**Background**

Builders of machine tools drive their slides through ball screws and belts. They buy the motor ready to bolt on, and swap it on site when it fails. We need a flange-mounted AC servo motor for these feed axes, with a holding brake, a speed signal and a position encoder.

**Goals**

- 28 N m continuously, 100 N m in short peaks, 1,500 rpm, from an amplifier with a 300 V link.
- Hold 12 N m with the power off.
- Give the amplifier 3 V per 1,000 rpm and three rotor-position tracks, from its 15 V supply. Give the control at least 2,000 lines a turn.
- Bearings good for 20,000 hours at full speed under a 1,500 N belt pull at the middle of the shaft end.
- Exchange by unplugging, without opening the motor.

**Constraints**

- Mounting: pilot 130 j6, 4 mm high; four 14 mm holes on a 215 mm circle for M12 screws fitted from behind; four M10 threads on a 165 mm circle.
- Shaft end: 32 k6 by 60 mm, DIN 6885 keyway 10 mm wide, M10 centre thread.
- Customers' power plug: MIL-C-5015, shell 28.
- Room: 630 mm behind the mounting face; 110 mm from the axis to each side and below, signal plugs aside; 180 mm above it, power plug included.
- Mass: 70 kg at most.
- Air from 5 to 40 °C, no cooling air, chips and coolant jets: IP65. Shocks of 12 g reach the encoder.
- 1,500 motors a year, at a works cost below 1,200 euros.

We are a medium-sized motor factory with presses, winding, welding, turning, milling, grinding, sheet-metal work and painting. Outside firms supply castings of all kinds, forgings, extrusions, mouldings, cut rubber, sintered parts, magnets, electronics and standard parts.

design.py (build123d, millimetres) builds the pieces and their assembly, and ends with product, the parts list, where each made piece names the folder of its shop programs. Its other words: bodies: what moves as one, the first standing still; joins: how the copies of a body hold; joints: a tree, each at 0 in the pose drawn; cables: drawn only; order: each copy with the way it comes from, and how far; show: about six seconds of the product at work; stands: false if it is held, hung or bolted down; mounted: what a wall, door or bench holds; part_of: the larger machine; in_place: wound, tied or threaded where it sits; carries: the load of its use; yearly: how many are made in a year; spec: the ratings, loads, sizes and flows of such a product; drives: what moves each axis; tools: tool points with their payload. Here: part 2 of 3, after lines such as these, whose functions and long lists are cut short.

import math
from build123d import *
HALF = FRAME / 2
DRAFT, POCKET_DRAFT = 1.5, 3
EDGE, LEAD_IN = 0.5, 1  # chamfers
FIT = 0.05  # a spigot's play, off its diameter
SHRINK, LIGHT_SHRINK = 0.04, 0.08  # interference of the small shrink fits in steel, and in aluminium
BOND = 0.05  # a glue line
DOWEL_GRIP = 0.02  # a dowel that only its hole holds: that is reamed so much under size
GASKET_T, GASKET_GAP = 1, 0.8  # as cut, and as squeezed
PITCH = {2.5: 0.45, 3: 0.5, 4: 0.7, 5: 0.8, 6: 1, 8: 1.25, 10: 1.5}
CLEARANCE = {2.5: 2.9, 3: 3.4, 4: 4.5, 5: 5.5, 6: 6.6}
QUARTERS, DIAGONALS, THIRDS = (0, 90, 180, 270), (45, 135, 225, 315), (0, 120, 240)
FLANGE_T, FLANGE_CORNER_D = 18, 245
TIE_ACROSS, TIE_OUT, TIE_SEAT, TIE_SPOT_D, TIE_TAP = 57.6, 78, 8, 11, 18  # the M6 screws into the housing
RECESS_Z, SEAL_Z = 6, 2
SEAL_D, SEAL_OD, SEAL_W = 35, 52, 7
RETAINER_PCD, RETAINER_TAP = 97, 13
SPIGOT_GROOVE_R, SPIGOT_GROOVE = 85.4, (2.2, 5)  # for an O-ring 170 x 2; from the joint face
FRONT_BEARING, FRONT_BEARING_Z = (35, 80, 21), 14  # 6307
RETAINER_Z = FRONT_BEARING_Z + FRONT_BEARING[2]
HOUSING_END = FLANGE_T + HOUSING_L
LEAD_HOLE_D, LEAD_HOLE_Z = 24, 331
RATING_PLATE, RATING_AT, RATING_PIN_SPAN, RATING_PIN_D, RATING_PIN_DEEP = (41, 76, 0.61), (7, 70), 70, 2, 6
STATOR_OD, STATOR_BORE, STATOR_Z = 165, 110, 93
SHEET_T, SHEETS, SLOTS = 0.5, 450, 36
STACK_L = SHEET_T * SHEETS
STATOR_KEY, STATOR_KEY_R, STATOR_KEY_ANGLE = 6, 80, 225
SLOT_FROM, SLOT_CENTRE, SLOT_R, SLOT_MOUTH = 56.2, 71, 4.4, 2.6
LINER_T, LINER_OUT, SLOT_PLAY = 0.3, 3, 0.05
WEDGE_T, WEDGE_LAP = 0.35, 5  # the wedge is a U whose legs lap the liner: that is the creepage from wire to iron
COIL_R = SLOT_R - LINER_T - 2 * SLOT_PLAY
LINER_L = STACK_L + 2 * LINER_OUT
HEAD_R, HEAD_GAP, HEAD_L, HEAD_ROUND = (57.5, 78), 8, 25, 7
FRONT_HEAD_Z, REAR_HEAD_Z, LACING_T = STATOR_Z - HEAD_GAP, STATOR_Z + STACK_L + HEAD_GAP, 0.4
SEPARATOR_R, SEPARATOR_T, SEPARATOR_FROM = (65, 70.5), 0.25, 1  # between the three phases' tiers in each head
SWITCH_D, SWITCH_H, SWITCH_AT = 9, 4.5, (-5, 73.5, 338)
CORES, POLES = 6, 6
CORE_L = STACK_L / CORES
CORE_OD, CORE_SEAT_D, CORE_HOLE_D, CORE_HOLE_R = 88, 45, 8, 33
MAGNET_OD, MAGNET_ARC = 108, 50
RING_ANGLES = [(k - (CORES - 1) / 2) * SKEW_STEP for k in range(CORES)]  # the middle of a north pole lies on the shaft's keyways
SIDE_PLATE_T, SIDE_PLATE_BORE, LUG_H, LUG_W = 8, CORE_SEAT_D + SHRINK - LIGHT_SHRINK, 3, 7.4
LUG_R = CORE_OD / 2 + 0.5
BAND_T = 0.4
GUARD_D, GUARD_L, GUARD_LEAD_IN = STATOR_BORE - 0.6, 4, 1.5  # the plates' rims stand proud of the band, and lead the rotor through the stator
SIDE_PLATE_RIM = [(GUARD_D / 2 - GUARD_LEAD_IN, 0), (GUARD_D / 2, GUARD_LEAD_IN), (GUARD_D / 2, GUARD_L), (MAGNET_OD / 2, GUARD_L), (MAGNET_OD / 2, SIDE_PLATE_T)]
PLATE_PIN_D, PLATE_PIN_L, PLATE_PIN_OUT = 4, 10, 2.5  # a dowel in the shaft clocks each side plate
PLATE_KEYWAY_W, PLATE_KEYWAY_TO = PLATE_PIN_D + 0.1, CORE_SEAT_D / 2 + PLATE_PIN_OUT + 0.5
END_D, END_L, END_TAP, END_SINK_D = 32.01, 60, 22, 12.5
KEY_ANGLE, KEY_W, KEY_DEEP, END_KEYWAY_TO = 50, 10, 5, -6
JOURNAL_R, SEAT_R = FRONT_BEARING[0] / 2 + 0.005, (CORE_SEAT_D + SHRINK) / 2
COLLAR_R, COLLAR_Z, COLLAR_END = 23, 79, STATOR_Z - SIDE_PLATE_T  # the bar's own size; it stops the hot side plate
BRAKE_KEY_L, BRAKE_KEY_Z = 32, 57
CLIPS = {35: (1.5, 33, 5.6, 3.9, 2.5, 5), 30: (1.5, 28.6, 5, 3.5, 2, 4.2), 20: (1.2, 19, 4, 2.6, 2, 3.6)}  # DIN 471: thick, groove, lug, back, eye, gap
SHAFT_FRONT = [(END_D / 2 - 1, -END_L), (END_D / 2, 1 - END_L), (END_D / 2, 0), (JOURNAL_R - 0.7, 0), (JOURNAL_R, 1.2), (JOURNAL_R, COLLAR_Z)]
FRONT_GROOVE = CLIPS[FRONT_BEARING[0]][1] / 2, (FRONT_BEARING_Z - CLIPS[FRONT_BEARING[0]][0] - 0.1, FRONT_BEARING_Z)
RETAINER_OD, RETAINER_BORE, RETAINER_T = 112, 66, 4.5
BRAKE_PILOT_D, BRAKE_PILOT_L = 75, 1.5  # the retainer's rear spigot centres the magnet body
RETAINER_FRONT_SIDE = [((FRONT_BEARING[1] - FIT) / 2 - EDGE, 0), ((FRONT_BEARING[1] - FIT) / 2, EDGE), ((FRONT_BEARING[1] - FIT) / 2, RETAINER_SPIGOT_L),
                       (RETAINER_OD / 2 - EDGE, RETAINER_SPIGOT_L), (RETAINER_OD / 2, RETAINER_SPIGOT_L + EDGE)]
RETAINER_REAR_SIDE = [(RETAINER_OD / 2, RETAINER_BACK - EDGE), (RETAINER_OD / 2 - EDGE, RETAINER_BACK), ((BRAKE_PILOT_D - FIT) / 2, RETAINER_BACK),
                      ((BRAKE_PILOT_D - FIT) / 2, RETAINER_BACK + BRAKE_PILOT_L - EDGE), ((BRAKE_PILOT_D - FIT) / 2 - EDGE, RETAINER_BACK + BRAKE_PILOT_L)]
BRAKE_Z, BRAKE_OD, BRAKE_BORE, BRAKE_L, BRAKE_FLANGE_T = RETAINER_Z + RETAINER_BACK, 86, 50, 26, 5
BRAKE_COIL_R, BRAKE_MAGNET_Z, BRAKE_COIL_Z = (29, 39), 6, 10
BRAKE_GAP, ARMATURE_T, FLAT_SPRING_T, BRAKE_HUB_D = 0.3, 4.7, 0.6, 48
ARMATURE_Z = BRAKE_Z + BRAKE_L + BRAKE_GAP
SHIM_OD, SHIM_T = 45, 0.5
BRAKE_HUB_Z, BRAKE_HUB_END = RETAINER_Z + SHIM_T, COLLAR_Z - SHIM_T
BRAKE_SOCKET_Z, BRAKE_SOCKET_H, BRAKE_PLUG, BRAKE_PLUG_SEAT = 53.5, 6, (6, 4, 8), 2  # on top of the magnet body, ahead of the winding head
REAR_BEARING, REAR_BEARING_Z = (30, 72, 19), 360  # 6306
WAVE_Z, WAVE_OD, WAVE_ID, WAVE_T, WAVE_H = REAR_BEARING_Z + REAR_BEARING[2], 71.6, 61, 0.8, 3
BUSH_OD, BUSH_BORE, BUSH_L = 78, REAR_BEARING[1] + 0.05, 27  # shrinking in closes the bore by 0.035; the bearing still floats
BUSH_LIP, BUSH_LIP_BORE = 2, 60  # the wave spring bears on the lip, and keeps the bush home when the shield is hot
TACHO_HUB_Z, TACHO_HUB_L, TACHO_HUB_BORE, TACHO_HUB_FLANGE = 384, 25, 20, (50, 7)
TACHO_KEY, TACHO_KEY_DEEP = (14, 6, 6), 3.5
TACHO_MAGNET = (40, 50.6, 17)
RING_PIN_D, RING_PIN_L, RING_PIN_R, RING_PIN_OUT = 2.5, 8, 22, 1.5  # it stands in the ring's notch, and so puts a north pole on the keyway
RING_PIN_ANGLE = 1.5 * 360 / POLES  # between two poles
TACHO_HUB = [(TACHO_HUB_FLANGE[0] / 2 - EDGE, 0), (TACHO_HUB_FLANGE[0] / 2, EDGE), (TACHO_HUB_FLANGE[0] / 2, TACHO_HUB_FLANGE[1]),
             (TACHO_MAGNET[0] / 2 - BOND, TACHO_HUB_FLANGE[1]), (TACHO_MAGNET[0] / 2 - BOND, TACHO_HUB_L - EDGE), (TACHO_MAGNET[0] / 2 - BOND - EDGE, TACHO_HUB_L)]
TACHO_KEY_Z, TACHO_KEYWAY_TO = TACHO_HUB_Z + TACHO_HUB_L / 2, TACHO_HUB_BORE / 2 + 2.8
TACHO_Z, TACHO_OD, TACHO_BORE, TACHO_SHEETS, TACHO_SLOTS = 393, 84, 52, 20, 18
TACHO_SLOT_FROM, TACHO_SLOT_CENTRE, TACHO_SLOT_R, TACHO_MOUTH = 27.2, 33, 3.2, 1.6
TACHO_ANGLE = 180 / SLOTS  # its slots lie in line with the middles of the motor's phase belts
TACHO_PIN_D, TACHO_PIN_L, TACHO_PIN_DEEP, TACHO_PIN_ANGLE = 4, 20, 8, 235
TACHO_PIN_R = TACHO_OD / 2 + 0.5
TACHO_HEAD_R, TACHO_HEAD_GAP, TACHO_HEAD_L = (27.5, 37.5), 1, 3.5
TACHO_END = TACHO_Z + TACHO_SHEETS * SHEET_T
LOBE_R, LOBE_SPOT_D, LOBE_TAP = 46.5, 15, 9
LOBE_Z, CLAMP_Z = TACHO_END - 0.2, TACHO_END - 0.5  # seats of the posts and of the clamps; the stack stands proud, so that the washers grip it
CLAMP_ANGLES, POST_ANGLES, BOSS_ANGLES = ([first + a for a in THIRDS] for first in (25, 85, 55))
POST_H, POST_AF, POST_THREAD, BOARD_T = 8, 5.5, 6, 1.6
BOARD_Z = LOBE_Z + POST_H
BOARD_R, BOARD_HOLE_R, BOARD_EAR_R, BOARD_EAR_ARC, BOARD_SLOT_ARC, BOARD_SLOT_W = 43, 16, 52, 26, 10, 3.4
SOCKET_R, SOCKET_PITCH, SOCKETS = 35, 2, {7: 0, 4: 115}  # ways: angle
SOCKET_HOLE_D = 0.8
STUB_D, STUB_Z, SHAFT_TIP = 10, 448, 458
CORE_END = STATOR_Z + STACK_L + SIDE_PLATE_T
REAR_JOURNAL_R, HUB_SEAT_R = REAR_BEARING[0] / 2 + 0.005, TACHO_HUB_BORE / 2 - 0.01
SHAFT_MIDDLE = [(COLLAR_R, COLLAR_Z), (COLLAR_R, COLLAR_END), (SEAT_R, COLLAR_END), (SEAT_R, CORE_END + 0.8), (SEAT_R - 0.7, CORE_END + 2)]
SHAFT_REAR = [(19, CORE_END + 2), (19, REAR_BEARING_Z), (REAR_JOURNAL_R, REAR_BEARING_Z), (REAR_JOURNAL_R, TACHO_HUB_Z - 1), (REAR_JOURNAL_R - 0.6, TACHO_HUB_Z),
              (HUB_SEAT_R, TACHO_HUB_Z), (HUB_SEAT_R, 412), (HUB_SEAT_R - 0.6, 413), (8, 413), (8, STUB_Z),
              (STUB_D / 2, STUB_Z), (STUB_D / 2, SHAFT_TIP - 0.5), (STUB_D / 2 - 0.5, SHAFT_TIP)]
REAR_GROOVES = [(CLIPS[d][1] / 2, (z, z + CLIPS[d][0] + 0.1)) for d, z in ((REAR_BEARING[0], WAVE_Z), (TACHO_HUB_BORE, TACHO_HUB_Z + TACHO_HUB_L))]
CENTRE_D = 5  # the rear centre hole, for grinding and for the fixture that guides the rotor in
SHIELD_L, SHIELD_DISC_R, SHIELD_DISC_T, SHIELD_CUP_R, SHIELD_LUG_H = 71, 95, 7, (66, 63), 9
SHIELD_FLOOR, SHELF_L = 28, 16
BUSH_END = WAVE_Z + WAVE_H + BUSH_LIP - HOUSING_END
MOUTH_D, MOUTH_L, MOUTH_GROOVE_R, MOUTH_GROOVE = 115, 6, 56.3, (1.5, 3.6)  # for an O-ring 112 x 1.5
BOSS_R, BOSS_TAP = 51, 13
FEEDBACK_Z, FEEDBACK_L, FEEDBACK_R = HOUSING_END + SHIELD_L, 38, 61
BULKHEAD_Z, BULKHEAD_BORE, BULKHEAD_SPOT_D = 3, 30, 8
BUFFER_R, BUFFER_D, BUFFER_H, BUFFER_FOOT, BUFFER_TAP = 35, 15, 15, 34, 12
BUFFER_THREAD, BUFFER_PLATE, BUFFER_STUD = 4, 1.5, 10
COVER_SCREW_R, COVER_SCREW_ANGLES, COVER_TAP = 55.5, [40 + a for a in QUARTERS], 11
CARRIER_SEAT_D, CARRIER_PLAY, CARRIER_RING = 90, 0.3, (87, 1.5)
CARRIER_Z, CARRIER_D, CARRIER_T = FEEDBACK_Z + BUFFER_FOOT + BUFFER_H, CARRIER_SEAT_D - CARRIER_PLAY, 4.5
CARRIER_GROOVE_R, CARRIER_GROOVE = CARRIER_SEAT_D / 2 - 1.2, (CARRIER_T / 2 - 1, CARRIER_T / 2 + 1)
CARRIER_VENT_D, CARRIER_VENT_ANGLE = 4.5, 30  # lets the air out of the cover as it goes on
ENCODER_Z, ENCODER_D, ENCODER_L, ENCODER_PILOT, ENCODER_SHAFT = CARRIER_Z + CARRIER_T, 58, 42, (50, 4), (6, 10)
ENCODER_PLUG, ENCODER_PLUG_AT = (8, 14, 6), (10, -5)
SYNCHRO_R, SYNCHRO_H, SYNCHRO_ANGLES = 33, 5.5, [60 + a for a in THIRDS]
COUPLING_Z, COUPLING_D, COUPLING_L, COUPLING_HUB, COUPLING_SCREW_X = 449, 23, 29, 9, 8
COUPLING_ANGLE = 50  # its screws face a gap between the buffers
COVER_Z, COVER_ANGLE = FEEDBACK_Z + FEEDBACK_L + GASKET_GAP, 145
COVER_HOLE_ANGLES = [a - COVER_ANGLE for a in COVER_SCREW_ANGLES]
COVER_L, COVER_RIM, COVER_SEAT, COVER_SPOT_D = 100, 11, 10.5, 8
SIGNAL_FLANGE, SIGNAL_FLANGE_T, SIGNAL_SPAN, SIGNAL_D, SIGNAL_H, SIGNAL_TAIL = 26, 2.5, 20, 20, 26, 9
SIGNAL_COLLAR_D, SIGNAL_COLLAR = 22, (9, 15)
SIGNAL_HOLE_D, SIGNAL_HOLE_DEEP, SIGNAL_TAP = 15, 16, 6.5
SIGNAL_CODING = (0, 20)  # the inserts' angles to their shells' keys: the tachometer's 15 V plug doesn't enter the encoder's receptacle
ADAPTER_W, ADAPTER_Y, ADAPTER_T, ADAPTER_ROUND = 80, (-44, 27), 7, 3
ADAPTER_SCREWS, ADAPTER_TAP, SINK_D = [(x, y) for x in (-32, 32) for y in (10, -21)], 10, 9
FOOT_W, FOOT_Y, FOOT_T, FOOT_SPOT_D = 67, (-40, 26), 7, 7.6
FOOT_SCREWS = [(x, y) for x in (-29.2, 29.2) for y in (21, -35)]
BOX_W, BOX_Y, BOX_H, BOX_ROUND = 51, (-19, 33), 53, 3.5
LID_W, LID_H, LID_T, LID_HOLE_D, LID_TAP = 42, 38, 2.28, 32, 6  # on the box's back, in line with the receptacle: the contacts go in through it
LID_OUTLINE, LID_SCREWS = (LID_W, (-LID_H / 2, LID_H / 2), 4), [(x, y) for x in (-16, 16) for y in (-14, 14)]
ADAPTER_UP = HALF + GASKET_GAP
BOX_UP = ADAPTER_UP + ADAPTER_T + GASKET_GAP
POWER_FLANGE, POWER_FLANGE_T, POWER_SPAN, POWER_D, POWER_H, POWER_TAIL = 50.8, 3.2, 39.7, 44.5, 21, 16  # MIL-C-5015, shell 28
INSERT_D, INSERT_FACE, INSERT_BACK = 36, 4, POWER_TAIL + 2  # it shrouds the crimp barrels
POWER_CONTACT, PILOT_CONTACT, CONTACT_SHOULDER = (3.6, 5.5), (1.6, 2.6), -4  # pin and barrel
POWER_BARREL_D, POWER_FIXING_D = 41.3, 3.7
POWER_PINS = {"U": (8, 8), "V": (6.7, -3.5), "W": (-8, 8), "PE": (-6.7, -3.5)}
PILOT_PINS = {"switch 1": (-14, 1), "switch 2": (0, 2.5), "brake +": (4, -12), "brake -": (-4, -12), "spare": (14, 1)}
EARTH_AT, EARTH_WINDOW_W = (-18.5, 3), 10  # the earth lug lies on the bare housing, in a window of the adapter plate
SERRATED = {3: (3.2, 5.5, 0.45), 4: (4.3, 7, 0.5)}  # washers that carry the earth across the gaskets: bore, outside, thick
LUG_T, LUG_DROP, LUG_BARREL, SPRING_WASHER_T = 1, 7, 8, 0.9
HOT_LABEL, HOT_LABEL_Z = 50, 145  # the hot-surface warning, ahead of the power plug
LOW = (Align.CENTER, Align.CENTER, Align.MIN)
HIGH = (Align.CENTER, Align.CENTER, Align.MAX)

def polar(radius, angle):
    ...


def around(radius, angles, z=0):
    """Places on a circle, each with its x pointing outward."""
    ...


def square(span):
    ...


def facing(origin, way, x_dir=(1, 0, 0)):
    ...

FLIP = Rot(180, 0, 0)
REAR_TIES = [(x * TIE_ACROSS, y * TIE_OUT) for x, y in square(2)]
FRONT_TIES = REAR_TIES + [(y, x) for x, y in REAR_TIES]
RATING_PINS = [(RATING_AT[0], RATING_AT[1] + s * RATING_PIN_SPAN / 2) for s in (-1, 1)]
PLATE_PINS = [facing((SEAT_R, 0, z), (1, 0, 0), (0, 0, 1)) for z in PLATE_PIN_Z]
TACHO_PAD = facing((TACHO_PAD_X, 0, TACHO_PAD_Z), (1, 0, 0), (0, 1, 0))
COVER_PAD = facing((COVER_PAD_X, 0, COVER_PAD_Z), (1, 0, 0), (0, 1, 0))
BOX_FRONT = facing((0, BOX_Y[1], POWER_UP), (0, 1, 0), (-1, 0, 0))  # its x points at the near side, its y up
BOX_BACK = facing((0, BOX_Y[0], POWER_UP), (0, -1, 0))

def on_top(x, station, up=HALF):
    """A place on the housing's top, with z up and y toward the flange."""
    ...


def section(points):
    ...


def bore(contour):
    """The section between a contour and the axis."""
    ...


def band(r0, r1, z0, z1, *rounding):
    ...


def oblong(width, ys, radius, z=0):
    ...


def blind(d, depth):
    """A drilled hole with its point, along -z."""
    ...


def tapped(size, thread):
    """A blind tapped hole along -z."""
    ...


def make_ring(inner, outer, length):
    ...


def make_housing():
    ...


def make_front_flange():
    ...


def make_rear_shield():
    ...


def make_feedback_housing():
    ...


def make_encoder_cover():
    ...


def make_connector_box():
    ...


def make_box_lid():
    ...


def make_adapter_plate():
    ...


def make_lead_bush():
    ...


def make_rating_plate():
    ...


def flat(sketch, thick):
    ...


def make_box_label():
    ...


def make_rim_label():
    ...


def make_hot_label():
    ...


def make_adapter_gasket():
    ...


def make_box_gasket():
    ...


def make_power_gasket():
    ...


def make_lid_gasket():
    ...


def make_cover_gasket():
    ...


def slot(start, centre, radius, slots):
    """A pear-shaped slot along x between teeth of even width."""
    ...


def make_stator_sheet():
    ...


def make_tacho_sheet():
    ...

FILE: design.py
def make_slot_liner():
    with BuildSketch() as film:
        add(slot(SLOT_FROM + SLOT_PLAY, SLOT_CENTRE, SLOT_R - SLOT_PLAY, SLOTS))
        add(slot(SLOT_FROM - 1, SLOT_CENTRE, SLOT_R - SLOT_PLAY - LINER_T, SLOTS), mode=Mode.SUBTRACT)
    return flat(film.sketch, LINER_L)


def make_slot_wedge():
    back = SLOT_FROM + SLOT_PLAY
    with BuildSketch() as wedge:
        add(slot(back, SLOT_CENTRE, COIL_R, SLOTS))
        add(slot(back + WEDGE_T, SLOT_CENTRE, COIL_R - WEDGE_T, SLOTS), mode=Mode.SUBTRACT)
        with Locations((back + WEDGE_LAP, 0)):
            Rectangle(STATOR_OD, 4 * SLOT_R, align=(Align.MIN, Align.CENTER), mode=Mode.SUBTRACT)
    return flat(wedge.sketch, LINER_L)


def make_coil_side():
    """The wires in one slot, from head to head."""
    start = SLOT_FROM + WEDGE_T + 2 * SLOT_PLAY
    with BuildSketch() as wires:
        add(slot(SLOT_FROM + WEDGE_LAP + 2 * SLOT_PLAY, SLOT_CENTRE, COIL_R, SLOTS))
        add(slot(start, SLOT_CENTRE, COIL_R - WEDGE_T - SLOT_PLAY, SLOTS))
    return flat(wires.sketch, STACK_L + 2 * HEAD_GAP)


def head_section(cord=0):
    inner, outer = HEAD_R[0] - cord, HEAD_R[1] + cord
    return section([(inner, -cord), (outer, -cord, 2.5 + cord), (outer, HEAD_L + cord, HEAD_ROUND + cord), (inner, HEAD_L + cord, HEAD_ROUND + cord)])


def make_phase_separator():
    with BuildPart() as tapes:
        for radius in SEPARATOR_R:
            revolve(band(radius, radius + SEPARATOR_T, SEPARATOR_FROM, HEAD_L), Axis.Z)
    return tapes.part


def make_front_head():
    """The bundle of end turns, one tier for each phase."""
    with BuildPart() as head:
        revolve(head_section(), Axis.Z)
        add(make_phase_separator(), mode=Mode.SUBTRACT)
    return head.part


def make_rear_head():
    x, y, station = SWITCH_AT
    with BuildPart() as head:
        add(make_front_head())
        with Locations(on_top(x, station - REAR_HEAD_Z, y)):  # the bed of the thermal switch
            Cylinder(SWITCH_D / 2 + 0.05, 2 * SWITCH_H, align=LOW, mode=Mode.SUBTRACT)
    return head.part


def make_lacing():
    with BuildPart() as loop:
        revolve(head_section(LACING_T), Axis.Z, 2)
        revolve(head_section(), Axis.Z, mode=Mode.SUBTRACT)
    with BuildPart() as lacing:
        with PolarLocations(0, SLOTS // 2, start_angle=180 / SLOTS - 1):
            add(loop.part)
    return lacing.part


def make_thermal_switch():
    with BuildPart() as switch:
        Cylinder(SWITCH_D / 2, SWITCH_H, align=LOW)
        fillet(switch.edges().group_by(Axis.Z)[-1], 1)
    return switch.part


def make_tacho_winding():
    stack, reach = TACHO_END - TACHO_Z, TACHO_HEAD_GAP + TACHO_HEAD_L
    with BuildPart() as winding:
        with BuildSketch(Plane.XY.offset(-TACHO_HEAD_GAP)):
            with PolarLocations(0, TACHO_SLOTS):
                add(slot(TACHO_SLOT_FROM + 0.6, TACHO_SLOT_CENTRE, TACHO_SLOT_R - SLOT_PLAY, TACHO_SLOTS))
        extrude(amount=stack + 2 * TACHO_HEAD_GAP)
        inner, outer = TACHO_HEAD_R
        for foot, crown in ((-TACHO_HEAD_GAP, -reach), (stack + TACHO_HEAD_GAP, stack + reach)):
            revolve(section([(inner, foot), (outer, foot), (outer, crown, 2), (inner, crown, 2)]), Axis.Z)
    return winding.part


def sector(r0, r1, arc):
    with BuildSketch() as drawn:
        with BuildLine():
            inner, outer = CenterArc((0, 0), r0, -arc / 2, arc), CenterArc((0, 0), r1, -arc / 2, arc)
            Line(inner @ 0, outer @ 0)
            Line(inner @ 1, outer @ 1)
        make_face()
    return drawn.sketch


def socket_pins(ways):
    return [(k - (ways - 1) / 2) * SOCKET_PITCH for k in range(ways)]


def board_outline():
    with BuildSketch() as board:
        Circle(BOARD_R)
        with Locations(*around(0, POST_ANGLES)):
            add(sector(BOARD_R - 5, BOARD_EAR_R, BOARD_EAR_ARC))
        fillet(board.vertices(), 1.5)
        Circle(BOARD_HOLE_R, mode=Mode.SUBTRACT)
        for angle in POST_ANGLES:  # arc slots, to trim the commutation by 15 electrical degrees each way
            SlotArc(Edge.make_circle(LOBE_R, start_angle=angle - BOARD_SLOT_ARC / 2, end_angle=angle + BOARD_SLOT_ARC / 2), BOARD_SLOT_W, mode=Mode.SUBTRACT)
    return board.sketch


def make_hall_board():
    with BuildPart() as board:
        extrude(board_outline(), BOARD_T)
        for ways, angle in SOCKETS.items():
            with Locations(*around(SOCKET_R, [angle])):
                with Locations(*[(0, y) for y in socket_pins(ways)]):
                    Hole(SOCKET_HOLE_D / 2)
    return board.part


# ---------------------------------------------------------------- rotor

def keyway(length, width, deep):
    """A round-ended keyway under a shaft's crown at x = 0."""
    with BuildPart() as way:
        with BuildSketch(Plane.YZ.offset(-deep)):
            SlotOverall(length, width, rotation=90)
        extrude(amount=deep + 1)
    return way.part


def make_drive_shaft():
    """One piece; its keyways and dowels lie in one line."""
    with BuildPart() as shaft:
        revolve(bore(SHAFT_FRONT + SHAFT_MIDDLE + SHAFT_REAR), Axis.Z)
        for floor, ends in (FRONT_GROOVE, *REAR_GROOVES):
            revolve(band(floor, floor + 2, *ends), Axis.Z, mode=Mode.SUBTRACT)
        with Locations((0, 0, SHAFT_TIP)):
            Cone(0, CENTRE_D / 2, CENTRE_D / 2 / math.tan(math.radians(30)), align=HIGH, mode=Mode.SUBTRACT)
        with Locations(Pos(0, 0, -END_L) * FLIP):
            add(tapped(10, END_TAP), mode=Mode.SUBTRACT)
            Cone(END_SINK_D / 2 - 4 * math.tan(math.radians(30)), END_SINK_D / 2, 4, align=HIGH, mode=Mode.SUBTRACT)
        with Locations((END_D / 2, 0, END_KEYWAY_TO - END_L / 2 - 5)):
            add(keyway(END_L + 10, KEY_W, KEY_DEEP), mode=Mode.SUBTRACT)
        with Locations((JOURNAL_R, 0, BRAKE_KEY_Z)):
            add(keyway(BRAKE_KEY_L, KEY_W, KEY_DEEP), mode=Mode.SUBTRACT)
        with Locations((HUB_SEAT_R, 0, TACHO_KEY_Z)):
            add(keyway(*TACHO_KEY[:2], TACHO_KEY_DEEP), mode=Mode.SUBTRACT)
        with Locations(*PLATE_PINS):
            add(blind(PLATE_PIN_D, PLATE_PIN_L - PLATE_PIN_OUT + 1), mode=Mode.SUBTRACT)
    return shaft.part


def disc(inner, outer, length, edge=EDGE):
    """A turned ring with all four edges broken."""
    with BuildPart() as ring:
        add(make_ring(inner, outer, length))
        chamfer(ring.edges().filter_by(GeomType.CIRCLE), edge)
    return ring.part


def make_rotor_core():
    with BuildPart() as core:
        add(disc(CORE_SEAT_D, CORE_OD, CORE_L))
        with PolarLocations(CORE_HOLE_R, POLES, start_angle=180 / POLES):  # lightening holes
            Hole(CORE_HOLE_D / 2)
    return core.part


def make_magnet():
    return flat(sector(CORE_OD / 2 + BOND, MAGNET_OD / 2, MAGNET_ARC), CORE_L - 2 * BOND)


def make_side_plate():
    """Its keyway sets its lugs to the shaft. The end magnets lie between the lugs, and a comb laid from lug to lug steps the others while they are bonded."""
    with BuildSketch(Plane.XY.offset(SIDE_PLATE_T)) as lugs:
        with PolarLocations(MAGNET_OD / 2, POLES, start_angle=RING_ANGLES[0] + 180 / POLES):
            Rectangle(30, LUG_W)
        Circle(MAGNET_OD / 2, mode=Mode.INTERSECT)
        Circle(LUG_R, mode=Mode.SUBTRACT)
    with BuildPart() as plate:
        revolve(bore(SIDE_PLATE_RIM), Axis.Z)
        Hole(SIDE_PLATE_BORE / 2)
        chamfer(plate.edges().filter_by(GeomType.CIRCLE).group_by(SortBy.RADIUS)[0].sort_by(Axis.Z)[-1], EDGE)  # the outer edge stays square, for the collar
        extrude(lugs.sketch, LUG_H)
        Box(PLATE_KEYWAY_TO, PLATE_KEYWAY_W, SIDE_PLATE_T, align=(Align.MIN, Align.CENTER, Align.MIN), mode=Mode.SUBTRACT)
    return plate.part


def make_rotor_band():
    return make_ring(MAGNET_OD, MAGNET_OD + 2 * BAND_T, STACK_L + 2 * (SIDE_PLATE_T - GUARD_L))


def make_bearing_retainer():
    with BuildPart() as retainer:
        revolve(bore(RETAINER_FRONT_SIDE + RETAINER_REAR_SIDE), Axis.Z)
        Hole(RETAINER_BORE / 2)
        chamfer(retainer.edges().filter_by(GeomType.CIRCLE).group_by(SortBy.RADIUS)[0], EDGE)
        with Locations(*around(RETAINER_PCD / 2, DIAGONALS)):
            Hole(CLEARANCE[5] / 2)
    return retainer.part


def make_bearing_bush():
    with BuildPart() as bush:
        add(disc(BUSH_LIP_BORE, BUSH_OD + LIGHT_SHRINK, BUSH_L))
        revolve(bore([(BUSH_BORE / 2 + EDGE, BUSH_L), (BUSH_BORE / 2, BUSH_L - EDGE), (BUSH_BORE / 2, BUSH_LIP)]), Axis.Z, mode=Mode.SUBTRACT)
    return bush.part


def make_tacho_hub():
    with BuildPart() as hub:
        revolve(bore(TACHO_HUB), Axis.Z)
        Hole(TACHO_HUB_BORE / 2)
        chamfer(hub.edges().filter_by(GeomType.CIRCLE).group_by(SortBy.RADIUS)[0], EDGE)
        Box(TACHO_KEYWAY_TO, TACHO_KEY[1], TACHO_HUB_L, align=(Align.MIN, Align.CENTER, Align.MIN), mode=Mode.SUBTRACT)
        with Locations(*around(RING_PIN_R, [RING_PIN_ANGLE])):
            Hole((RING_PIN_D - DOWEL_GRIP) / 2)
    return hub.part


def make_tacho_magnet():
    with BuildPart() as ring:
        add(make_ring(*TACHO_MAGNET))
        with Locations(*around(RING_PIN_R, [RING_PIN_ANGLE])):
            Box(10, RING_PIN_D + 0.2, RING_PIN_OUT + 0.3, align=LOW, mode=Mode.SUBTRACT)
    return ring.part


def make_encoder_carrier():
    with BuildPart() as carrier:
        add(disc(ENCODER_PILOT[0], CARRIER_D, CARRIER_T))
        revolve(band(CARRIER_GROOVE_R, CARRIER_D, *CARRIER_GROOVE), Axis.Z, mode=Mode.SUBTRACT)
        with Locations(*around(BUFFER_R, [CARRIER_VENT_ANGLE])):
            Hole(CARRIER_VENT_D / 2)
        with Locations(*around(BUFFER_R, THIRDS)):
            Hole(CLEARANCE[4] / 2)
        with Locations(*around(SYNCHRO_R, SYNCHRO_ANGLES)):
            Hole(3 / 2)
    return carrier.part


# ---------------------------------------------------------------- bought parts

def ball_track(size):
    """A deep-groove bearing's pitch radius and its balls' radius."""
    return (size[0] + size[1]) / 4, 0.15 * (size[1] - size[0])


def make_inner_ring(size):
    pitch, ball = ball_track(size)
    with BuildPart() as ring:
        add(disc(size[0], 2 * (pitch - 0.6 * ball), size[2], 0.3))
        with Locations((0, 0, size[2] / 2)):
            Torus(pitch, ball + 0.02, mode=Mode.SUBTRACT)
    return ring.part


def make_outer_ring(size):
    (pitch, ball), outer, width = ball_track(size), size[1] / 2, size[2]
    land, lip = pitch + 0.6 * ball, pitch - 0.6 * ball + 0.05
    with BuildPart() as ring:
        revolve(section([(land, 0), (outer, 0, 1), (outer, width, 1), (land, width), (land, width - 0.5), (lip, width - 0.5), (lip, width - 1.5),
                         (land, width - 1.5), (land, 1.5), (lip, 1.5), (lip, 0.5), (land, 0.5)]), Axis.Z)
        with Locations((0, 0, width / 2)):
            Torus(pitch, ball)
    return ring.part


def make_shaft_seal():
    """DIN 3760 AS. The open side, with the garter spring, faces outward, so that jets and gear oil press the lip shut; grease lies between the two lips."""
    r, h, w = SEAL_D / 2, (SEAL_OD - SEAL_D) / 2, SEAL_W
    case = [(0.93, 0), (1, 0.1), (1, 0.9), (0.93, 1), (0.76, 1), (0.72, 0.95), (0.72, 0.28)]
    lip = [(0.3, 0.28), (0.25, 0.42), (0.3, 0.56), (0.3, 0.76), (0.36, 0.8), (0.36, 0.88), (0.3, 0.95), (0.23, 0.95), (0, 0.72), (0.205, 0.28), (0.22, 0)]
    with BuildPart() as seal:
        revolve(section([(r + a * h, b * w) for a, b in case] + [(r + a * w, b * w) for a, b in lip]), Axis.Z)
        revolve(section([(r + a * w, b * w) for a, b in ((0.25, 0.02), (0.25, 0.2), (0, 0.1), (0, 0.04))]), Axis.Z)
        with Locations((0, 0, 0.66 * w)):
            Torus(r + 0.34 * w, 0.07 * w)
    return seal.part


def make_circlip(shaft):
    thick, groove, lug, back, eye, gap = CLIPS[shaft]
    inner, across = groove / 2, gap / 2 + eye
    with BuildSketch() as clip:
        with Locations((0, 0.2 * back)):
            Circle(inner + 0.8 * back)
        with Locations((-across, -0.6 * inner), (across, -0.6 * inner)):
            Rectangle(2 * eye, inner + lug, align=(Align.CENTER, Align.MAX))
        Circle(inner + lug, mode=Mode.INTERSECT)
        Circle(inner, mode=Mode.SUBTRACT)
        Rectangle(gap, inner + 2 * lug, align=(Align.CENTER, Align.MAX), mode=Mode.SUBTRACT)
        down = math.sqrt((inner + lug - eye) ** 2 - across ** 2)
        with Locations((-across, -down), (across, -down)):
            Circle(eye / 2, mode=Mode.SUBTRACT)
    return flat(clip.sketch, thick)


def make_wave_spring():
    wave = (WAVE_H - WAVE_T) / 2
    rims = [Edge.make_spline([(*polar(d / 2, a), wave + wave * math.cos(math.radians(3 * a))) for a in range(0, 360, 10)], periodic=True) for d in (WAVE_ID, WAVE_OD)]
    with BuildPart() as spring:
        extrude(Face.make_surface_from_curves(*rims), WAVE_T, dir=(0, 0, 1))
    return spring.part


def make_key(length, width, height):
    with BuildPart() as key:
        with BuildSketch():
            SlotOverall(length, width)
        extrude(amount=height)
        chamfer(key.edges().group_by(Axis.Z)[0] + key.edges().group_by(Axis.Z)[-1], 0.05 * width)
    return key.part


def make_stator_key():
    with BuildPart() as key:
        Box(STATOR_KEY, STATOR_KEY, STACK_L, align=(Align.MIN, Align.CENTER, Align.MIN))
        chamfer(key.edges(), 0.05 * STATOR_KEY)
    return key.part


def make_o_ring(inner, cord):
    with BuildPart() as ring:
        Torus((inner + cord) / 2, cord / 2)
    return ring.part


def make_brake_body():
    recess = BRAKE_PILOT_L + 0.5
    with BuildPart() as body:
        revolve(section([(BRAKE_BORE / 2, recess), (BRAKE_PILOT_D / 2, recess), (BRAKE_PILOT_D / 2, 0), (RETAINER_OD / 2, 0), (RETAINER_OD / 2, BRAKE_FLANGE_T),
                         (BRAKE_OD / 2, BRAKE_FLANGE_T), (BRAKE_OD / 2, BRAKE_L), (BRAKE_BORE / 2, BRAKE_L)]), Axis.Z)
        revolve(band(*BRAKE_COIL_R, BRAKE_MAGNET_Z, BRAKE_L), Axis.Z, mode=Mode.SUBTRACT)
        with Locations(*around(RETAINER_PCD / 2, DIAGONALS)):
            Hole(CLEARANCE[5] / 2)
    return body.part


def make_keyed_plug(size, key):
    with BuildPart() as plug:
        Box(*size, align=LOW)
        chamfer(plug.edges().filter_by(Axis.Z).sort_by_distance(size)[0], key)
    return plug.part


def make_brake_socket():
    with BuildPart() as socket:
        Box(BRAKE_PLUG[0] + 2, BRAKE_PLUG[1] + 2, BRAKE_SOCKET_H, align=LOW)
        with Locations((0, 0, BRAKE_PLUG_SEAT)):
            add(make_keyed_plug(BRAKE_PLUG, 1), mode=Mode.SUBTRACT)
    return socket.part


def make_brake_hub():
    length, back = BRAKE_HUB_END - BRAKE_HUB_Z, ARMATURE_Z + ARMATURE_T + FLAT_SPRING_T - BRAKE_HUB_Z
    with BuildPart() as hub:
        revolve(bore([(BRAKE_HUB_D / 2, 0), (BRAKE_HUB_D / 2, back), (BRAKE_OD / 2 - 3, back), (BRAKE_OD / 2 - 3, length)]), Axis.Z)
        Hole(JOURNAL_R + 0.01)
        Box(JOURNAL_R + 3.3, KEY_W, length, align=(Align.MIN, Align.CENTER, Align.MIN), mode=Mode.SUBTRACT)
    return hub.part


def make_buffer_plate():
    with BuildPart() as plate:
        Cylinder(BUFFER_D / 2 - 0.3, BUFFER_PLATE, align=LOW)
        Cylinder(BUFFER_THREAD / 2, BUFFER_STUD, align=HIGH)
        chamfer(plate.faces().sort_by(Axis.Z)[0].edges(), 0.12 * BUFFER_THREAD)
    return plate.part


def make_buffer_rubber():
    with BuildPart() as rubber:
        with Locations((0, 0, BUFFER_H / 2)):
            Cylinder(BUFFER_D / 2, BUFFER_H - 2 * BUFFER_PLATE)
    return rubber.part


def make_encoder_body():
    r, (pilot, height) = ENCODER_D / 2, ENCODER_PILOT
    with BuildPart() as body:
        revolve(bore([((pilot - FIT) / 2, -height), ((pilot - FIT) / 2, 0), (r, 0), (r, 3), (r - 3, 3), (r - 3, 6), (r, 6), (r, ENCODER_L, 2)]), Axis.Z)
        with Locations((0, 0, -height)):
            Cylinder(ENCODER_SHAFT[0] / 2 + 0.03, 24, align=LOW, mode=Mode.SUBTRACT)
    return body.part


def make_encoder_shaft():
    with BuildPart() as shaft:
        Cylinder(ENCODER_SHAFT[0] / 2, ENCODER_SHAFT[1] + 23.9, align=LOW)
        chamfer(shaft.edges().group_by(Axis.Z)[0], 0.4)
    return shaft.part


def make_synchro_clamp():
    """Its foot is 0.1 short of the encoder's flange, so that it squeezes."""
    with BuildPart() as clamp:
        revolve(section([(1.6, 0.1), (3.8, 0.1), (3.8, 3), (6, 3), (6, SYNCHRO_H), (1.6, SYNCHRO_H)]), Axis.Z)
    return clamp.part


COUPLING_SCREWS = [facing((COUPLING_SCREW_X, 3, z), (0, 1, 0)) for z in (COUPLING_HUB / 2, COUPLING_L - COUPLING_HUB / 2)]


def make_coupling():
    folds, span = 10, COUPLING_L - 2 * COUPLING_HUB
    skin = [(10.5 if k % 2 else 8, COUPLING_HUB + k * span / folds) for k in range(folds + 1)]
    with BuildPart() as coupling:
        revolve(section(skin + [(r - 0.7, z) for r, z in skin[::-1]]), Axis.Z)
        for d, z in ((STUB_D, 0), (ENCODER_SHAFT[0], COUPLING_L - COUPLING_HUB)):
            revolve(band(d / 2, COUPLING_D / 2, z, z + COUPLING_HUB), Axis.Z)
            with Locations((0, 0, z)):
                Box(COUPLING_D, 1, COUPLING_HUB, align=(Align.MIN, Align.CENTER, Align.MIN), mode=Mode.SUBTRACT)
        with Locations(*COUPLING_SCREWS):
            Cylinder(2.4, 10, align=LOW, mode=Mode.SUBTRACT)
            Cylinder(CLEARANCE[2.5] / 2, 3, align=HIGH, mode=Mode.SUBTRACT)
            Cylinder(2.5 / 2, 14, align=HIGH, mode=Mode.SUBTRACT)
    return coupling.part


def receptacle_flange(side, thick, neck, span, fixing):
    with BuildPart() as flange:
        extrude(oblong(side, (-side / 2, side / 2), (side - span) / 2 - 1), thick)
        Hole(neck / 2)
        with Locations(*square(span)):
            Hole(fixing / 2)
    return flange.part


def make_power_flange():
    return receptacle_flange(POWER_FLANGE, POWER_FLANGE_T, POWER_BARREL_D, POWER_SPAN, POWER_FIXING_D)

def make_power_shell():
    r, neck = POWER_D / 2, POWER_BARREL_D / 2
    with BuildPart() as shell:
        revolve(section([(INSERT_D / 2, -10), (neck, -10), (neck, POWER_FLANGE_T), (r, POWER_FLANGE_T), (r, POWER_H - 0.6), (r - 0.6, POWER_H),
                         (r - 2, POWER_H), (r - 2, INSERT_FACE), (INSERT_D / 2, INSERT_FACE)]), Axis.Z)
        with Locations((0, r - 2, INSERT_FACE)):  # the key that clocks the plug
            Box(2.4, 2.4, POWER_H - 6, align=LOW)
    return shell.part


def make_earth_strap():
    """It joins the earth contact to the shell."""
    x, y = POWER_PINS["PE"]
    with BuildSketch(Plane.XY.offset(CONTACT_SHOULDER - 4)) as strap:
        with Locations(Location((-x, y), math.degrees(math.atan2(y, -x)))):
            Circle(POWER_CONTACT[1] / 2 + 0.8)
            Rectangle(INSERT_D, 5, align=(Align.MIN, Align.CENTER))
            Circle(POWER_CONTACT[1] / 2, mode=Mode.SUBTRACT)
        Circle(INSERT_D / 2, mode=Mode.INTERSECT)
    return flat(strap.sketch, 1.2)


def make_power_insert():
    with BuildPart() as insert:
        with Locations((0, 0, INSERT_FACE)):
            Cylinder(INSERT_D / 2, INSERT_FACE + INSERT_BACK, align=HIGH)
        for pins, (d, barrel) in ((POWER_PINS, POWER_CONTACT), (PILOT_PINS, PILOT_CONTACT)):
            with Locations(*[(-x, y, CONTACT_SHOULDER) for x, y in pins.values()]):
                Hole(d / 2)
                Cylinder(barrel / 2, INSERT_BACK, align=HIGH, mode=Mode.SUBTRACT)
        add(make_earth_strap(), mode=Mode.SUBTRACT)
    return insert.part


def make_contact(d, barrel, tip):
    with BuildPart() as contact:
        revolve(bore([(barrel / 2, -POWER_TAIL), (barrel / 2, CONTACT_SHOULDER), (d / 2, CONTACT_SHOULDER), (d / 2, tip, 0.45 * d)]), Axis.Z)
    return contact.part


def make_pin(d, tail, tip):
    with BuildPart() as pin:
        revolve(bore([(d / 2, -tail), (d / 2, tip, 0.45 * d)]), Axis.Z)
    return pin.part


def make_signal_flange():
    with BuildPart() as flange:
        add(receptacle_flange(SIGNAL_FLANGE, SIGNAL_FLANGE_T, SIGNAL_HOLE_D - 0.2, SIGNAL_SPAN, CLEARANCE[2.5]))
        revolve(band(8.3, 10.3, 0, 1.15), Axis.Z, mode=Mode.SUBTRACT)  # for an O-ring 17 x 1.5
    return flange.part


def make_signal_shell():
    r, neck = SIGNAL_D / 2, SIGNAL_HOLE_D / 2 - 0.1
    with BuildPart() as shell:
        revolve(section([(6, -6), (neck, -6), (neck, SIGNAL_FLANGE_T), (r - 1, SIGNAL_FLANGE_T), (r - 1, 9), (r, 9), (r, SIGNAL_H - 0.5), (r - 0.5, SIGNAL_H),
                         (r - 1.5, SIGNAL_H), (r - 1.5, 12), (6, 12)]), Axis.Z)
        revolve(band(r - 1, SIGNAL_COLLAR_D / 2, *SIGNAL_COLLAR, 0.6), Axis.Z)
        with Locations((0, r - 1.5, 12)):
            Box(1.6, 1.6, SIGNAL_H - 14, align=LOW)
    return shell.part


SIGNAL_PINS = around(4.4, range(0, 360, 40)) + around(1.6, THIRDS)


def make_signal_insert():
    with BuildPart() as insert:
        with Locations((0, 0, -6)):
            Cylinder(6, 18, align=LOW)
        with Locations(*SIGNAL_PINS):
            Hole(0.5)
    return insert.part


def make_signal_contacts():
    with BuildPart() as contacts:
        with Locations(*SIGNAL_PINS):
            add(make_pin(1, SIGNAL_TAIL, SIGNAL_H - 5))
    return contacts.part


def make_socket(ways):
    """A side-entry header; its mouth looks along x."""
    with BuildPart() as socket:
        with Locations((-1.35, 0, 0)):
            Box(7.6, SOCKET_PITCH * ways + 1.9, 4.8, align=(Align.MIN, Align.CENTER, Align.MIN))
        with Locations((1.4, 0, 0.6)):
            add(make_plug(ways), mode=Mode.SUBTRACT)
        with Locations(*[(0, y) for y in socket_pins(ways)]):
            Cylinder(0.3, 3.4, align=HIGH)
    return socket.part


def make_plug(ways):
    with BuildPart() as plug:
        Box(6.85, SOCKET_PITCH * ways + 0.6, 3.6, align=(Align.MIN, Align.CENTER, Align.MIN))
        Box(6.85, 2, 4.2, align=(Align.MIN, Align.CENTER, Align.MIN))  # its key
    return plug.part


def make_earth_lug():
    with BuildPart() as lug:
        with BuildSketch():
            Circle(4.2)
            with Locations((0, -LUG_DROP / 2)):
                Rectangle(5, LUG_DROP)
        extrude(amount=LUG_T)
        with Locations((0, -LUG_DROP)):
            Cylinder(2.7, LUG_T + LUG_BARREL, align=LOW)
        Hole(2.15)
    return lug.part


def make_post():
    undercut = 1.5 * PITCH[3]
    with BuildPart() as post:
        Cylinder(0.59 * POST_AF, POST_H, align=LOW)
        chamfer(post.edges().filter_by(GeomType.CIRCLE), 0.08 * POST_AF)
        with BuildSketch():
            RegularPolygon(POST_AF / 2, 6, major_radius=False, rotation=30)
        extrude(amount=POST_H, mode=Mode.INTERSECT)
        with Locations((0, 0, POST_H)):
            Cylinder(3 / 2, POST_THREAD, align=HIGH, mode=Mode.SUBTRACT)
        Cylinder(3 / 2 - 0.65 * PITCH[3], undercut, align=HIGH)
        with Locations((0, 0, -undercut)):
            Cylinder(3 / 2, POST_THREAD - undercut, align=HIGH)
        chamfer(post.edges().group_by(Axis.Z)[0], 0.6 * PITCH[3])
    return post.part


def make_lock_nut():
    with BuildPart() as nut:
        revolve(section([(2, 0), (3.5, 0), (4.1, 0.45), (4.1, 2.75), (3.5, 3.2), (3.3, 3.2), (2.8, 5), (2, 5)]), Axis.Z)
        with BuildSketch():
            RegularPolygon(3.5, 6, major_radius=False)
        extrude(amount=5, mode=Mode.INTERSECT)
    return nut.part


def make_spring_washer():
    with BuildPart() as washer:
        add(make_ring(4.6, 7.6, SPRING_WASHER_T))
        with Locations(Location((3.8, 0, SPRING_WASHER_T / 2), (30, 0, 0))):  # the slanting split
            Box(3.8, 0.3, 4 * SPRING_WASHER_T, mode=Mode.SUBTRACT)
    return washer.part


def make_serrated_washer(size):
    inner, outer, thick = SERRATED[size]
    with BuildPart() as washer:
        add(make_ring(inner, outer, thick))
        with PolarLocations(outer / 2, 12):
            Box(0.3 * size, 0.2, thick, align=LOW, mode=Mode.SUBTRACT)
    return washer.part


def make_dowel(d, length):
    with BuildPart() as pin:
        Cylinder(d / 2, length, align=LOW)
        chamfer(pin.edges().filter_by(GeomType.CIRCLE), 0.1 * d)
    return pin.part


def make_drive_pin():
    with BuildPart() as pin:
        revolve(bore([(0.7, -5), (RATING_PIN_D / 2 + 0.02, -4.5), (RATING_PIN_D / 2 + 0.02, 0), (1.8, 0), (1.8, 1.2, 1)]), Axis.Z)
    return pin.part


def socket_screw(head, size, length, key, floor):
    with BuildPart() as screw:
        revolve(bore([(0.38 * size, -length), (size / 2, 0.12 * size - length), *head]), Axis.Z)
        with BuildSketch(Plane.XY.offset(floor)):
            RegularPolygon(key / 2, 6, major_radius=False)
        extrude(amount=size, mode=Mode.SUBTRACT)
    return screw.part


def make_cap_screw(size, length):
    r, key = {2.5: (2.25, 2), 3: (2.75, 2.5), 4: (3.5, 3), 5: (4.25, 4), 6: (5, 5)}[size]
    return socket_screw([(size / 2, 0), (r, 0), (r, 0.9 * size), (0.9 * r, size)], size, length, key, 0.45 * size)


def make_sunk_screw(length):
    return socket_screw([(2, -2.48), (4.48, 0)], 4, length, 2.5, -1.8)


def make_pan_screw(size, length):
    r, high = {2.5: (2.5, 2.1), 3: (2.8, 2.4)}[size]
    with BuildPart() as screw:
        revolve(bore([(0.38 * size, -length), (size / 2, 0.12 * size - length), (size / 2, 0), (r, 0), (r, 0.45 * high), (0.57 * r, high)]), Axis.Z)
        with Locations(*around(0, (0, 90), high)):
            Box(size, 0.2 * size, 0.6 * high, align=HIGH, mode=Mode.SUBTRACT)
    return screw.part


# ---------------------------------------------------------------- places

MOTOR = facing((0, 0, HALF), (0, 1, 0), (-1, 0, 0))  # it lies on its side, the shaft toward -y
ROTOR = MOTOR * Rot(0, 0, KEY_ANGLE)


def fixed(station, angle=0):
    return MOTOR * Location((0, 0, station), (0, 0, angle))


def turning(station, angle=0):
    return ROTOR * Location((0, 0, station), (0, 0, angle))


def keyed(station, floor):
    return turning(station) * facing((floor, 0, 0), (1, 0, 0), (0, 0, 1))


def seated(place):
    """A gasket's place: it is squeezed evenly from both sides."""
    return place * Pos(0, 0, (GASKET_GAP - GASKET_T) / 2)


SHIELD, FEEDBACK, COVER = fixed(HOUSING_END), fixed(FEEDBACK_Z), fixed(COVER_Z, COVER_ANGLE)
LEAD_HOLE, ADAPTER, BOX = (MOTOR * on_top(0, LEAD_HOLE_Z, up) for up in (HALF, ADAPTER_UP, BOX_UP))
POWER, LID = (BOX * face * Pos(0, 0, GASKET_GAP) for face in (BOX_FRONT, BOX_BACK))
BRAKE_SOCKET = MOTOR * on_top(0, BRAKE_SOCKET_Z, BRAKE_OD / 2)
HEAD_PLACES = (fixed(FRONT_HEAD_Z) * FLIP, fixed(REAR_HEAD_Z))
MAGNET_PLACES = [turning(STATOR_Z + k * CORE_L + BOND, a + p * 360 / POLES) for k, a in enumerate(RING_ANGLES) for p in range(POLES)]
EARTH, COUPLING = LEAD_HOLE * Pos(*EARTH_AT), turning(COUPLING_Z, COUPLING_ANGLE)
ENCODER_BACK = fixed(ENCODER_Z + ENCODER_L, COVER_ANGLE)
SIGNALS = [SHIELD * TACHO_PAD, COVER * COVER_PAD]
SIGNAL_INSERTS = [place * Rot(0, 0, angle) for place, angle in zip(SIGNALS, SIGNAL_CODING)]
BUFFERS = [FEEDBACK * place for place in around(BUFFER_R, THIRDS, BUFFER_FOOT)]
HEADERS = {ways: fixed(BOARD_Z + BOARD_T, angle) * Pos(SOCKET_R, 0, 0) for ways, angle in SOCKETS.items()}
SLOT_ANGLES = [k * 360 / SLOTS for k in range(SLOTS)]
HOT_LABELS = [fixed(0, a) * on_top(0, HOT_LABEL_Z) for a in (-90, 0, 90)]  # on the housing's top and both sides

if __name__ == "__main__":
    sheet, liner, wedge, lacing, tacho_sheet = make_stator_sheet(), make_slot_liner(), make_slot_wedge(), make_lacing(), make_tacho_sheet()
    coil_side, core, magnet, side_plate = make_coil_side(), make_rotor_core(), make_magnet(), make_side_plate()
    m6, m5, m4x20, m4x8, m3 = make_cap_screw(6, 25), make_cap_screw(5, 20), make_cap_screw(4, 20), make_cap_screw(4, 8), make_cap_screw(3, 10)
    assembly = Compound(children=[
        fixed(FLANGE_T) * make_housing(),  # Housing-1
        fixed(0) * make_front_flange(),  # Front flange-1
        SHIELD * make_rear_shield(),  # Rear shield-1
        FEEDBACK * make_feedback_housing(),  # Feedback housing-1
        COVER * make_encoder_cover(),  # Encoder cover-1
        ADAPTER * make_adapter_plate(),  # Adapter plate-1
        BOX * make_connector_box(),  # Connector box-1
        LID * make_box_lid(),  # Box lid-1
        MOTOR * on_top(*RATING_AT) * make_rating_plate(),  # Rating plate-1
        *[MOTOR * on_top(x, station, HALF + RATING_PLATE[2]) * make_drive_pin() for x, station in RATING_PINS],  # Drive pin
        BOX * Pos(0, sum(BOX_Y) / 2, BOX_H) * make_box_label(),  # Box label-1
        MOTOR * on_top(0, FLANGE_T / 2, HALF + 0.03) * Rot(-DRAFT, 0, 0) * make_rim_label(),  # Rim label-1
        *[place * make_hot_label() for place in HOT_LABELS],  # Hot label
        *[fixed(STATOR_Z + k * SHEET_T) * sheet for k in range(SHEETS)],  # Stator sheet
        fixed(STATOR_Z, STATOR_KEY_ANGLE) * Pos(STATOR_KEY_R, 0, 0) * make_stator_key(),  # Stator key-1
        LEAD_HOLE * make_lead_bush(),  # Lead bush-1
        *[fixed(STATOR_Z - LINER_OUT, a) * liner for a in SLOT_ANGLES],  # Slot liner
        *[fixed(STATOR_Z - LINER_OUT, a) * wedge for a in SLOT_ANGLES],  # Slot wedge
        *[fixed(FRONT_HEAD_Z, a) * coil_side for a in SLOT_ANGLES],  # Coil side
        HEAD_PLACES[0] * make_front_head(),  # Front winding head-1
        HEAD_PLACES[1] * make_rear_head(),  # Rear winding head-1
        *[place * make_phase_separator() for place in HEAD_PLACES],  # Phase separator
        *[place * lacing for place in HEAD_PLACES],  # Lacing
        MOTOR * on_top(SWITCH_AT[0], SWITCH_AT[2], SWITCH_AT[1]) * make_thermal_switch(),  # Thermal switch-1
        turning(0) * make_drive_shaft(),  # Drive shaft-1
        *[ROTOR * place * Pos(0, 0, PLATE_PIN_OUT - PLATE_PIN_L) * make_dowel(PLATE_PIN_D, PLATE_PIN_L) for place in PLATE_PINS],  # Plate pin
        *[turning(STATOR_Z + k * CORE_L) * core for k in range(CORES)],  # Rotor core
        *[place * magnet for place in MAGNET_PLACES],  # Magnet
        turning(COLLAR_END) * side_plate,  # Side plate-1
        turning(CORE_END) * FLIP * side_plate,  # Side plate-2
        turning(COLLAR_END + GUARD_L) * make_rotor_band(),  # Rotor band-1
        turning(FRONT_BEARING_Z) * make_inner_ring(FRONT_BEARING),  # Front bearing inner ring-1
        fixed(FRONT_BEARING_Z) * make_outer_ring(FRONT_BEARING),  # Front bearing outer ring-1
        turning(REAR_BEARING_Z) * make_inner_ring(REAR_BEARING),  # Rear bearing inner ring-1
        fixed(REAR_BEARING_Z) * make_outer_ring(REAR_BEARING),  # Rear bearing outer ring-1
        turning(FRONT_BEARING_Z - CLIPS[35][0]) * make_circlip(35),  # Front circlip-1
        turning(WAVE_Z) * make_circlip(30),  # Rear circlip-1
        turning(TACHO_HUB_Z + TACHO_HUB_L) * make_circlip(20),  # Tacho circlip-1
        fixed(SEAL_Z + SEAL_W) * FLIP * make_shaft_seal(),  # Shaft seal-1
        fixed(RETAINER_Z) * make_bearing_retainer(),  # Bearing retainer-1
        fixed(HOUSING_END + BUSH_END) * FLIP * make_bearing_bush(),  # Bearing bush-1
        fixed(WAVE_Z) * make_wave_spring(),  # Wave spring-1
        fixed(BRAKE_Z) * make_brake_body(),  # Brake body-1
        fixed(BRAKE_Z + BRAKE_MAGNET_Z) * make_ring(*[2 * r for r in BRAKE_COIL_R], BRAKE_COIL_Z - BRAKE_MAGNET_Z),  # Brake magnet-1
        fixed(BRAKE_Z + BRAKE_COIL_Z) * make_ring(*[2 * r for r in BRAKE_COIL_R], BRAKE_L - BRAKE_COIL_Z - 1),  # Brake coil-1
        BRAKE_SOCKET * make_brake_socket(),  # Brake socket-1
        BRAKE_SOCKET * Pos(0, 0, BRAKE_PLUG_SEAT) * make_keyed_plug(BRAKE_PLUG, 1),  # Brake plug-1
        turning(BRAKE_HUB_Z) * make_brake_hub(),  # Brake hub-1
        *[turning(z) * make_ring(FRONT_BEARING[0] + 0.1, SHIM_OD, SHIM_T) for z in (RETAINER_Z, BRAKE_HUB_END)],  # Brake shim
        turning(ARMATURE_Z) * make_ring(BRAKE_BORE, BRAKE_OD, ARMATURE_T),  # Brake armature-1
        turning(ARMATURE_Z + ARMATURE_T) * make_ring(BRAKE_BORE + 6, BRAKE_OD - 8, FLAT_SPRING_T),  # Brake diaphragm-1
        keyed(BRAKE_KEY_Z, JOURNAL_R - KEY_DEEP) * make_key(BRAKE_KEY_L, KEY_W, 8),  # Brake key-1
        turning(TACHO_HUB_Z) * make_tacho_hub(),  # Tacho hub-1
        turning(TACHO_HUB_Z + TACHO_HUB_FLANGE[1]) * make_tacho_magnet(),  # Tacho magnet-1
        turning(TACHO_HUB_Z + TACHO_HUB_FLANGE[1], RING_PIN_ANGLE) * Pos(RING_PIN_R, 0, RING_PIN_OUT - RING_PIN_L) * make_dowel(RING_PIN_D, RING_PIN_L),  # Ring pin-1
        keyed(TACHO_KEY_Z, HUB_SEAT_R - TACHO_KEY_DEEP) * make_key(*TACHO_KEY),  # Tacho key-1
        *[fixed(TACHO_Z + k * SHEET_T, TACHO_ANGLE) * tacho_sheet for k in range(TACHO_SHEETS)],  # Tacho sheet
        fixed(TACHO_Z, TACHO_ANGLE) * make_tacho_winding(),  # Tacho winding-1
        SHIELD * Pos(*polar(TACHO_PIN_R, TACHO_PIN_ANGLE), SHIELD_FLOOR - TACHO_PIN_DEEP) * make_dowel(TACHO_PIN_D, TACHO_PIN_L),  # Tacho pin-1
        *[MOTOR * place * make_ring(4.3, 12, 1) for place in around(LOBE_R, CLAMP_ANGLES, TACHO_END)],  # Clamp washer
        *[MOTOR * place * make_post() for place in around(LOBE_R, POST_ANGLES, LOBE_Z)],  # Board post
        fixed(BOARD_Z) * make_hall_board(),  # Hall board-1
        HEADERS[7] * make_socket(7),  # Output socket-1
        HEADERS[7] * Pos(1.4, 0, 0.6) * make_plug(7),  # Output plug-1
        HEADERS[4] * make_socket(4),  # Tacho socket-1
        HEADERS[4] * Pos(1.4, 0, 0.6) * make_plug(4),  # Tacho plug-1
        COUPLING * make_coupling(),  # Coupling-1
        *[place * make_buffer_plate() for place in BUFFERS],  # Buffer foot plate
        *[place * make_buffer_rubber() for place in BUFFERS],  # Buffer rubber
        *[place * Pos(0, 0, BUFFER_H) * FLIP * make_buffer_plate() for place in BUFFERS],  # Buffer head plate
        fixed(CARRIER_Z) * make_encoder_carrier(),  # Encoder carrier-1
        fixed(CARRIER_Z + CARRIER_T / 2) * make_o_ring(*CARRIER_RING),  # Carrier O-ring-1
        fixed(ENCODER_Z) * make_encoder_body(),  # Encoder body-1
        ENCODER_BACK * Pos(*ENCODER_PLUG_AT) * make_keyed_plug(ENCODER_PLUG, 2),  # Encoder plug-1
        turning(ENCODER_Z - ENCODER_PILOT[1] - ENCODER_SHAFT[1]) * make_encoder_shaft(),  # Encoder shaft-1
        *[MOTOR * place * make_synchro_clamp() for place in around(SYNCHRO_R, SYNCHRO_ANGLES, ENCODER_Z)],  # Synchro clamp
        POWER * make_power_flange(),  # Power receptacle flange-1
        POWER * make_power_shell(),  # Power receptacle shell-1
        POWER * make_power_insert(),  # Power receptacle insert-1
        POWER * make_earth_strap(),  # Earth strap-1
        *[POWER * Pos(-x, y, 0) * make_contact(*POWER_CONTACT, POWER_H - 3) for x, y in POWER_PINS.values()],  # Power pin
        *[POWER * Pos(-x, y, 0) * make_contact(*PILOT_CONTACT, POWER_H - 4) for x, y in PILOT_PINS.values()],  # Pilot pin
        EARTH * make_earth_lug(),  # Earth lug-1
        *[place * make_signal_flange() for place in SIGNALS],  # Signal receptacle flange
        *[place * make_signal_shell() for place in SIGNALS],  # Signal receptacle shell
        *[place * make_signal_insert() for place in SIGNAL_INSERTS],  # Signal receptacle insert
        *[place * make_signal_contacts() for place in SIGNAL_INSERTS],  # Signal receptacle contacts
        *[place * Pos(0, 0, 0.4) * make_o_ring(17, 1.5) for place in SIGNALS],  # Receptacle O-ring
        *[fixed(z) * make_o_ring(170, 2) for z in (FLANGE_T + sum(SPIGOT_GROOVE) / 2, HOUSING_END - sum(SPIGOT_GROOVE) / 2)],  # Spigot O-ring
        fixed(FEEDBACK_Z - sum(MOUTH_GROOVE) / 2) * make_o_ring(112, 1.5),  # Feedback O-ring-1
        seated(LEAD_HOLE) * make_adapter_gasket(),  # Adapter gasket-1
        seated(ADAPTER * Pos(0, 0, ADAPTER_T)) * make_box_gasket(),  # Box gasket-1
        seated(BOX * BOX_FRONT) * make_power_gasket(),  # Power gasket-1
        seated(BOX * BOX_BACK) * make_lid_gasket(),  # Lid gasket-1
        seated(fixed(FEEDBACK_Z + FEEDBACK_L)) * make_cover_gasket(),  # Cover gasket-1
        *[MOTOR * Pos(x, y, TIE_SEAT) * FLIP * m6 for x, y in FRONT_TIES],  # Flange screw
        *[SHIELD * Pos(x, y, SHIELD_LUG_H) * m6 for x, y in REAR_TIES],  # Shield screw
        *[MOTOR * place * m5 for place in around(RETAINER_PCD / 2, DIAGONALS, BRAKE_Z + BRAKE_FLANGE_T)],  # Brake screw
        *[MOTOR * place * m4x8 for place in around(LOBE_R, CLAMP_ANGLES, TACHO_END + 1)],  # Tacho screw
        *[MOTOR * place * make_pan_screw(3, 6) for place in around(LOBE_R, POST_ANGLES, BOARD_Z + BOARD_T)],  # Board screw
        *[FEEDBACK * place * m4x20 for place in around(BOSS_R, BOSS_ANGLES, BULKHEAD_Z)],  # Feedback screw
        *[COUPLING * place * make_cap_screw(2.5, 8) for place in COUPLING_SCREWS],  # Coupling screw
        *[MOTOR * place * make_lock_nut() for place in around(BUFFER_R, THIRDS, ENCODER_Z)],  # Carrier nut
        *[MOTOR * place * m3 for place in around(SYNCHRO_R, SYNCHRO_ANGLES, ENCODER_Z + SYNCHRO_H)],  # Synchro screw
        *[COVER * place * m4x20 for place in around(COVER_SCREW_R, COVER_HOLE_ANGLES, COVER_SEAT)],  # Cover screw
        *[ADAPTER * Pos(x, y, ADAPTER_T) * make_sunk_screw(16) for x, y in ADAPTER_SCREWS],  # Adapter screw
        *[BOX * Pos(x, y, FOOT_T) * make_serrated_washer(4) for x, y in FOOT_SCREWS],  # Box washer
        *[BOX * Pos(x, y, FOOT_T + SERRATED[4][2]) * make_cap_screw(4, 14) for x, y in FOOT_SCREWS],  # Box screw
        EARTH * Pos(0, 0, LUG_T) * make_spring_washer(),  # Earth washer-1
        EARTH * Pos(0, 0, LUG_T + SPRING_WASHER_T) * make_cap_screw(4, 10),  # Earth screw-1
        *[POWER * Pos(x, y, POWER_FLANGE_T) * make_serrated_washer(3) for x, y in square(POWER_SPAN)],  # Power washer
        *[POWER * Pos(x, y, POWER_FLANGE_T + SERRATED[3][2]) * make_pan_screw(3, 10) for x, y in square(POWER_SPAN)],  # Power screw
        *[LID * Pos(x, y, LID_T) * make_serrated_washer(3) for x, y in LID_SCREWS],  # Lid washer
        *[LID * Pos(x, y, LID_T + SERRATED[3][2]) * make_pan_screw(3, 8) for x, y in LID_SCREWS],  # Lid screw
        *[place * Pos(x, y, SIGNAL_FLANGE_T) * make_pan_screw(2.5, 8) for place in SIGNALS for x, y in square(SIGNAL_SPAN)],  # Signal screw
    ])
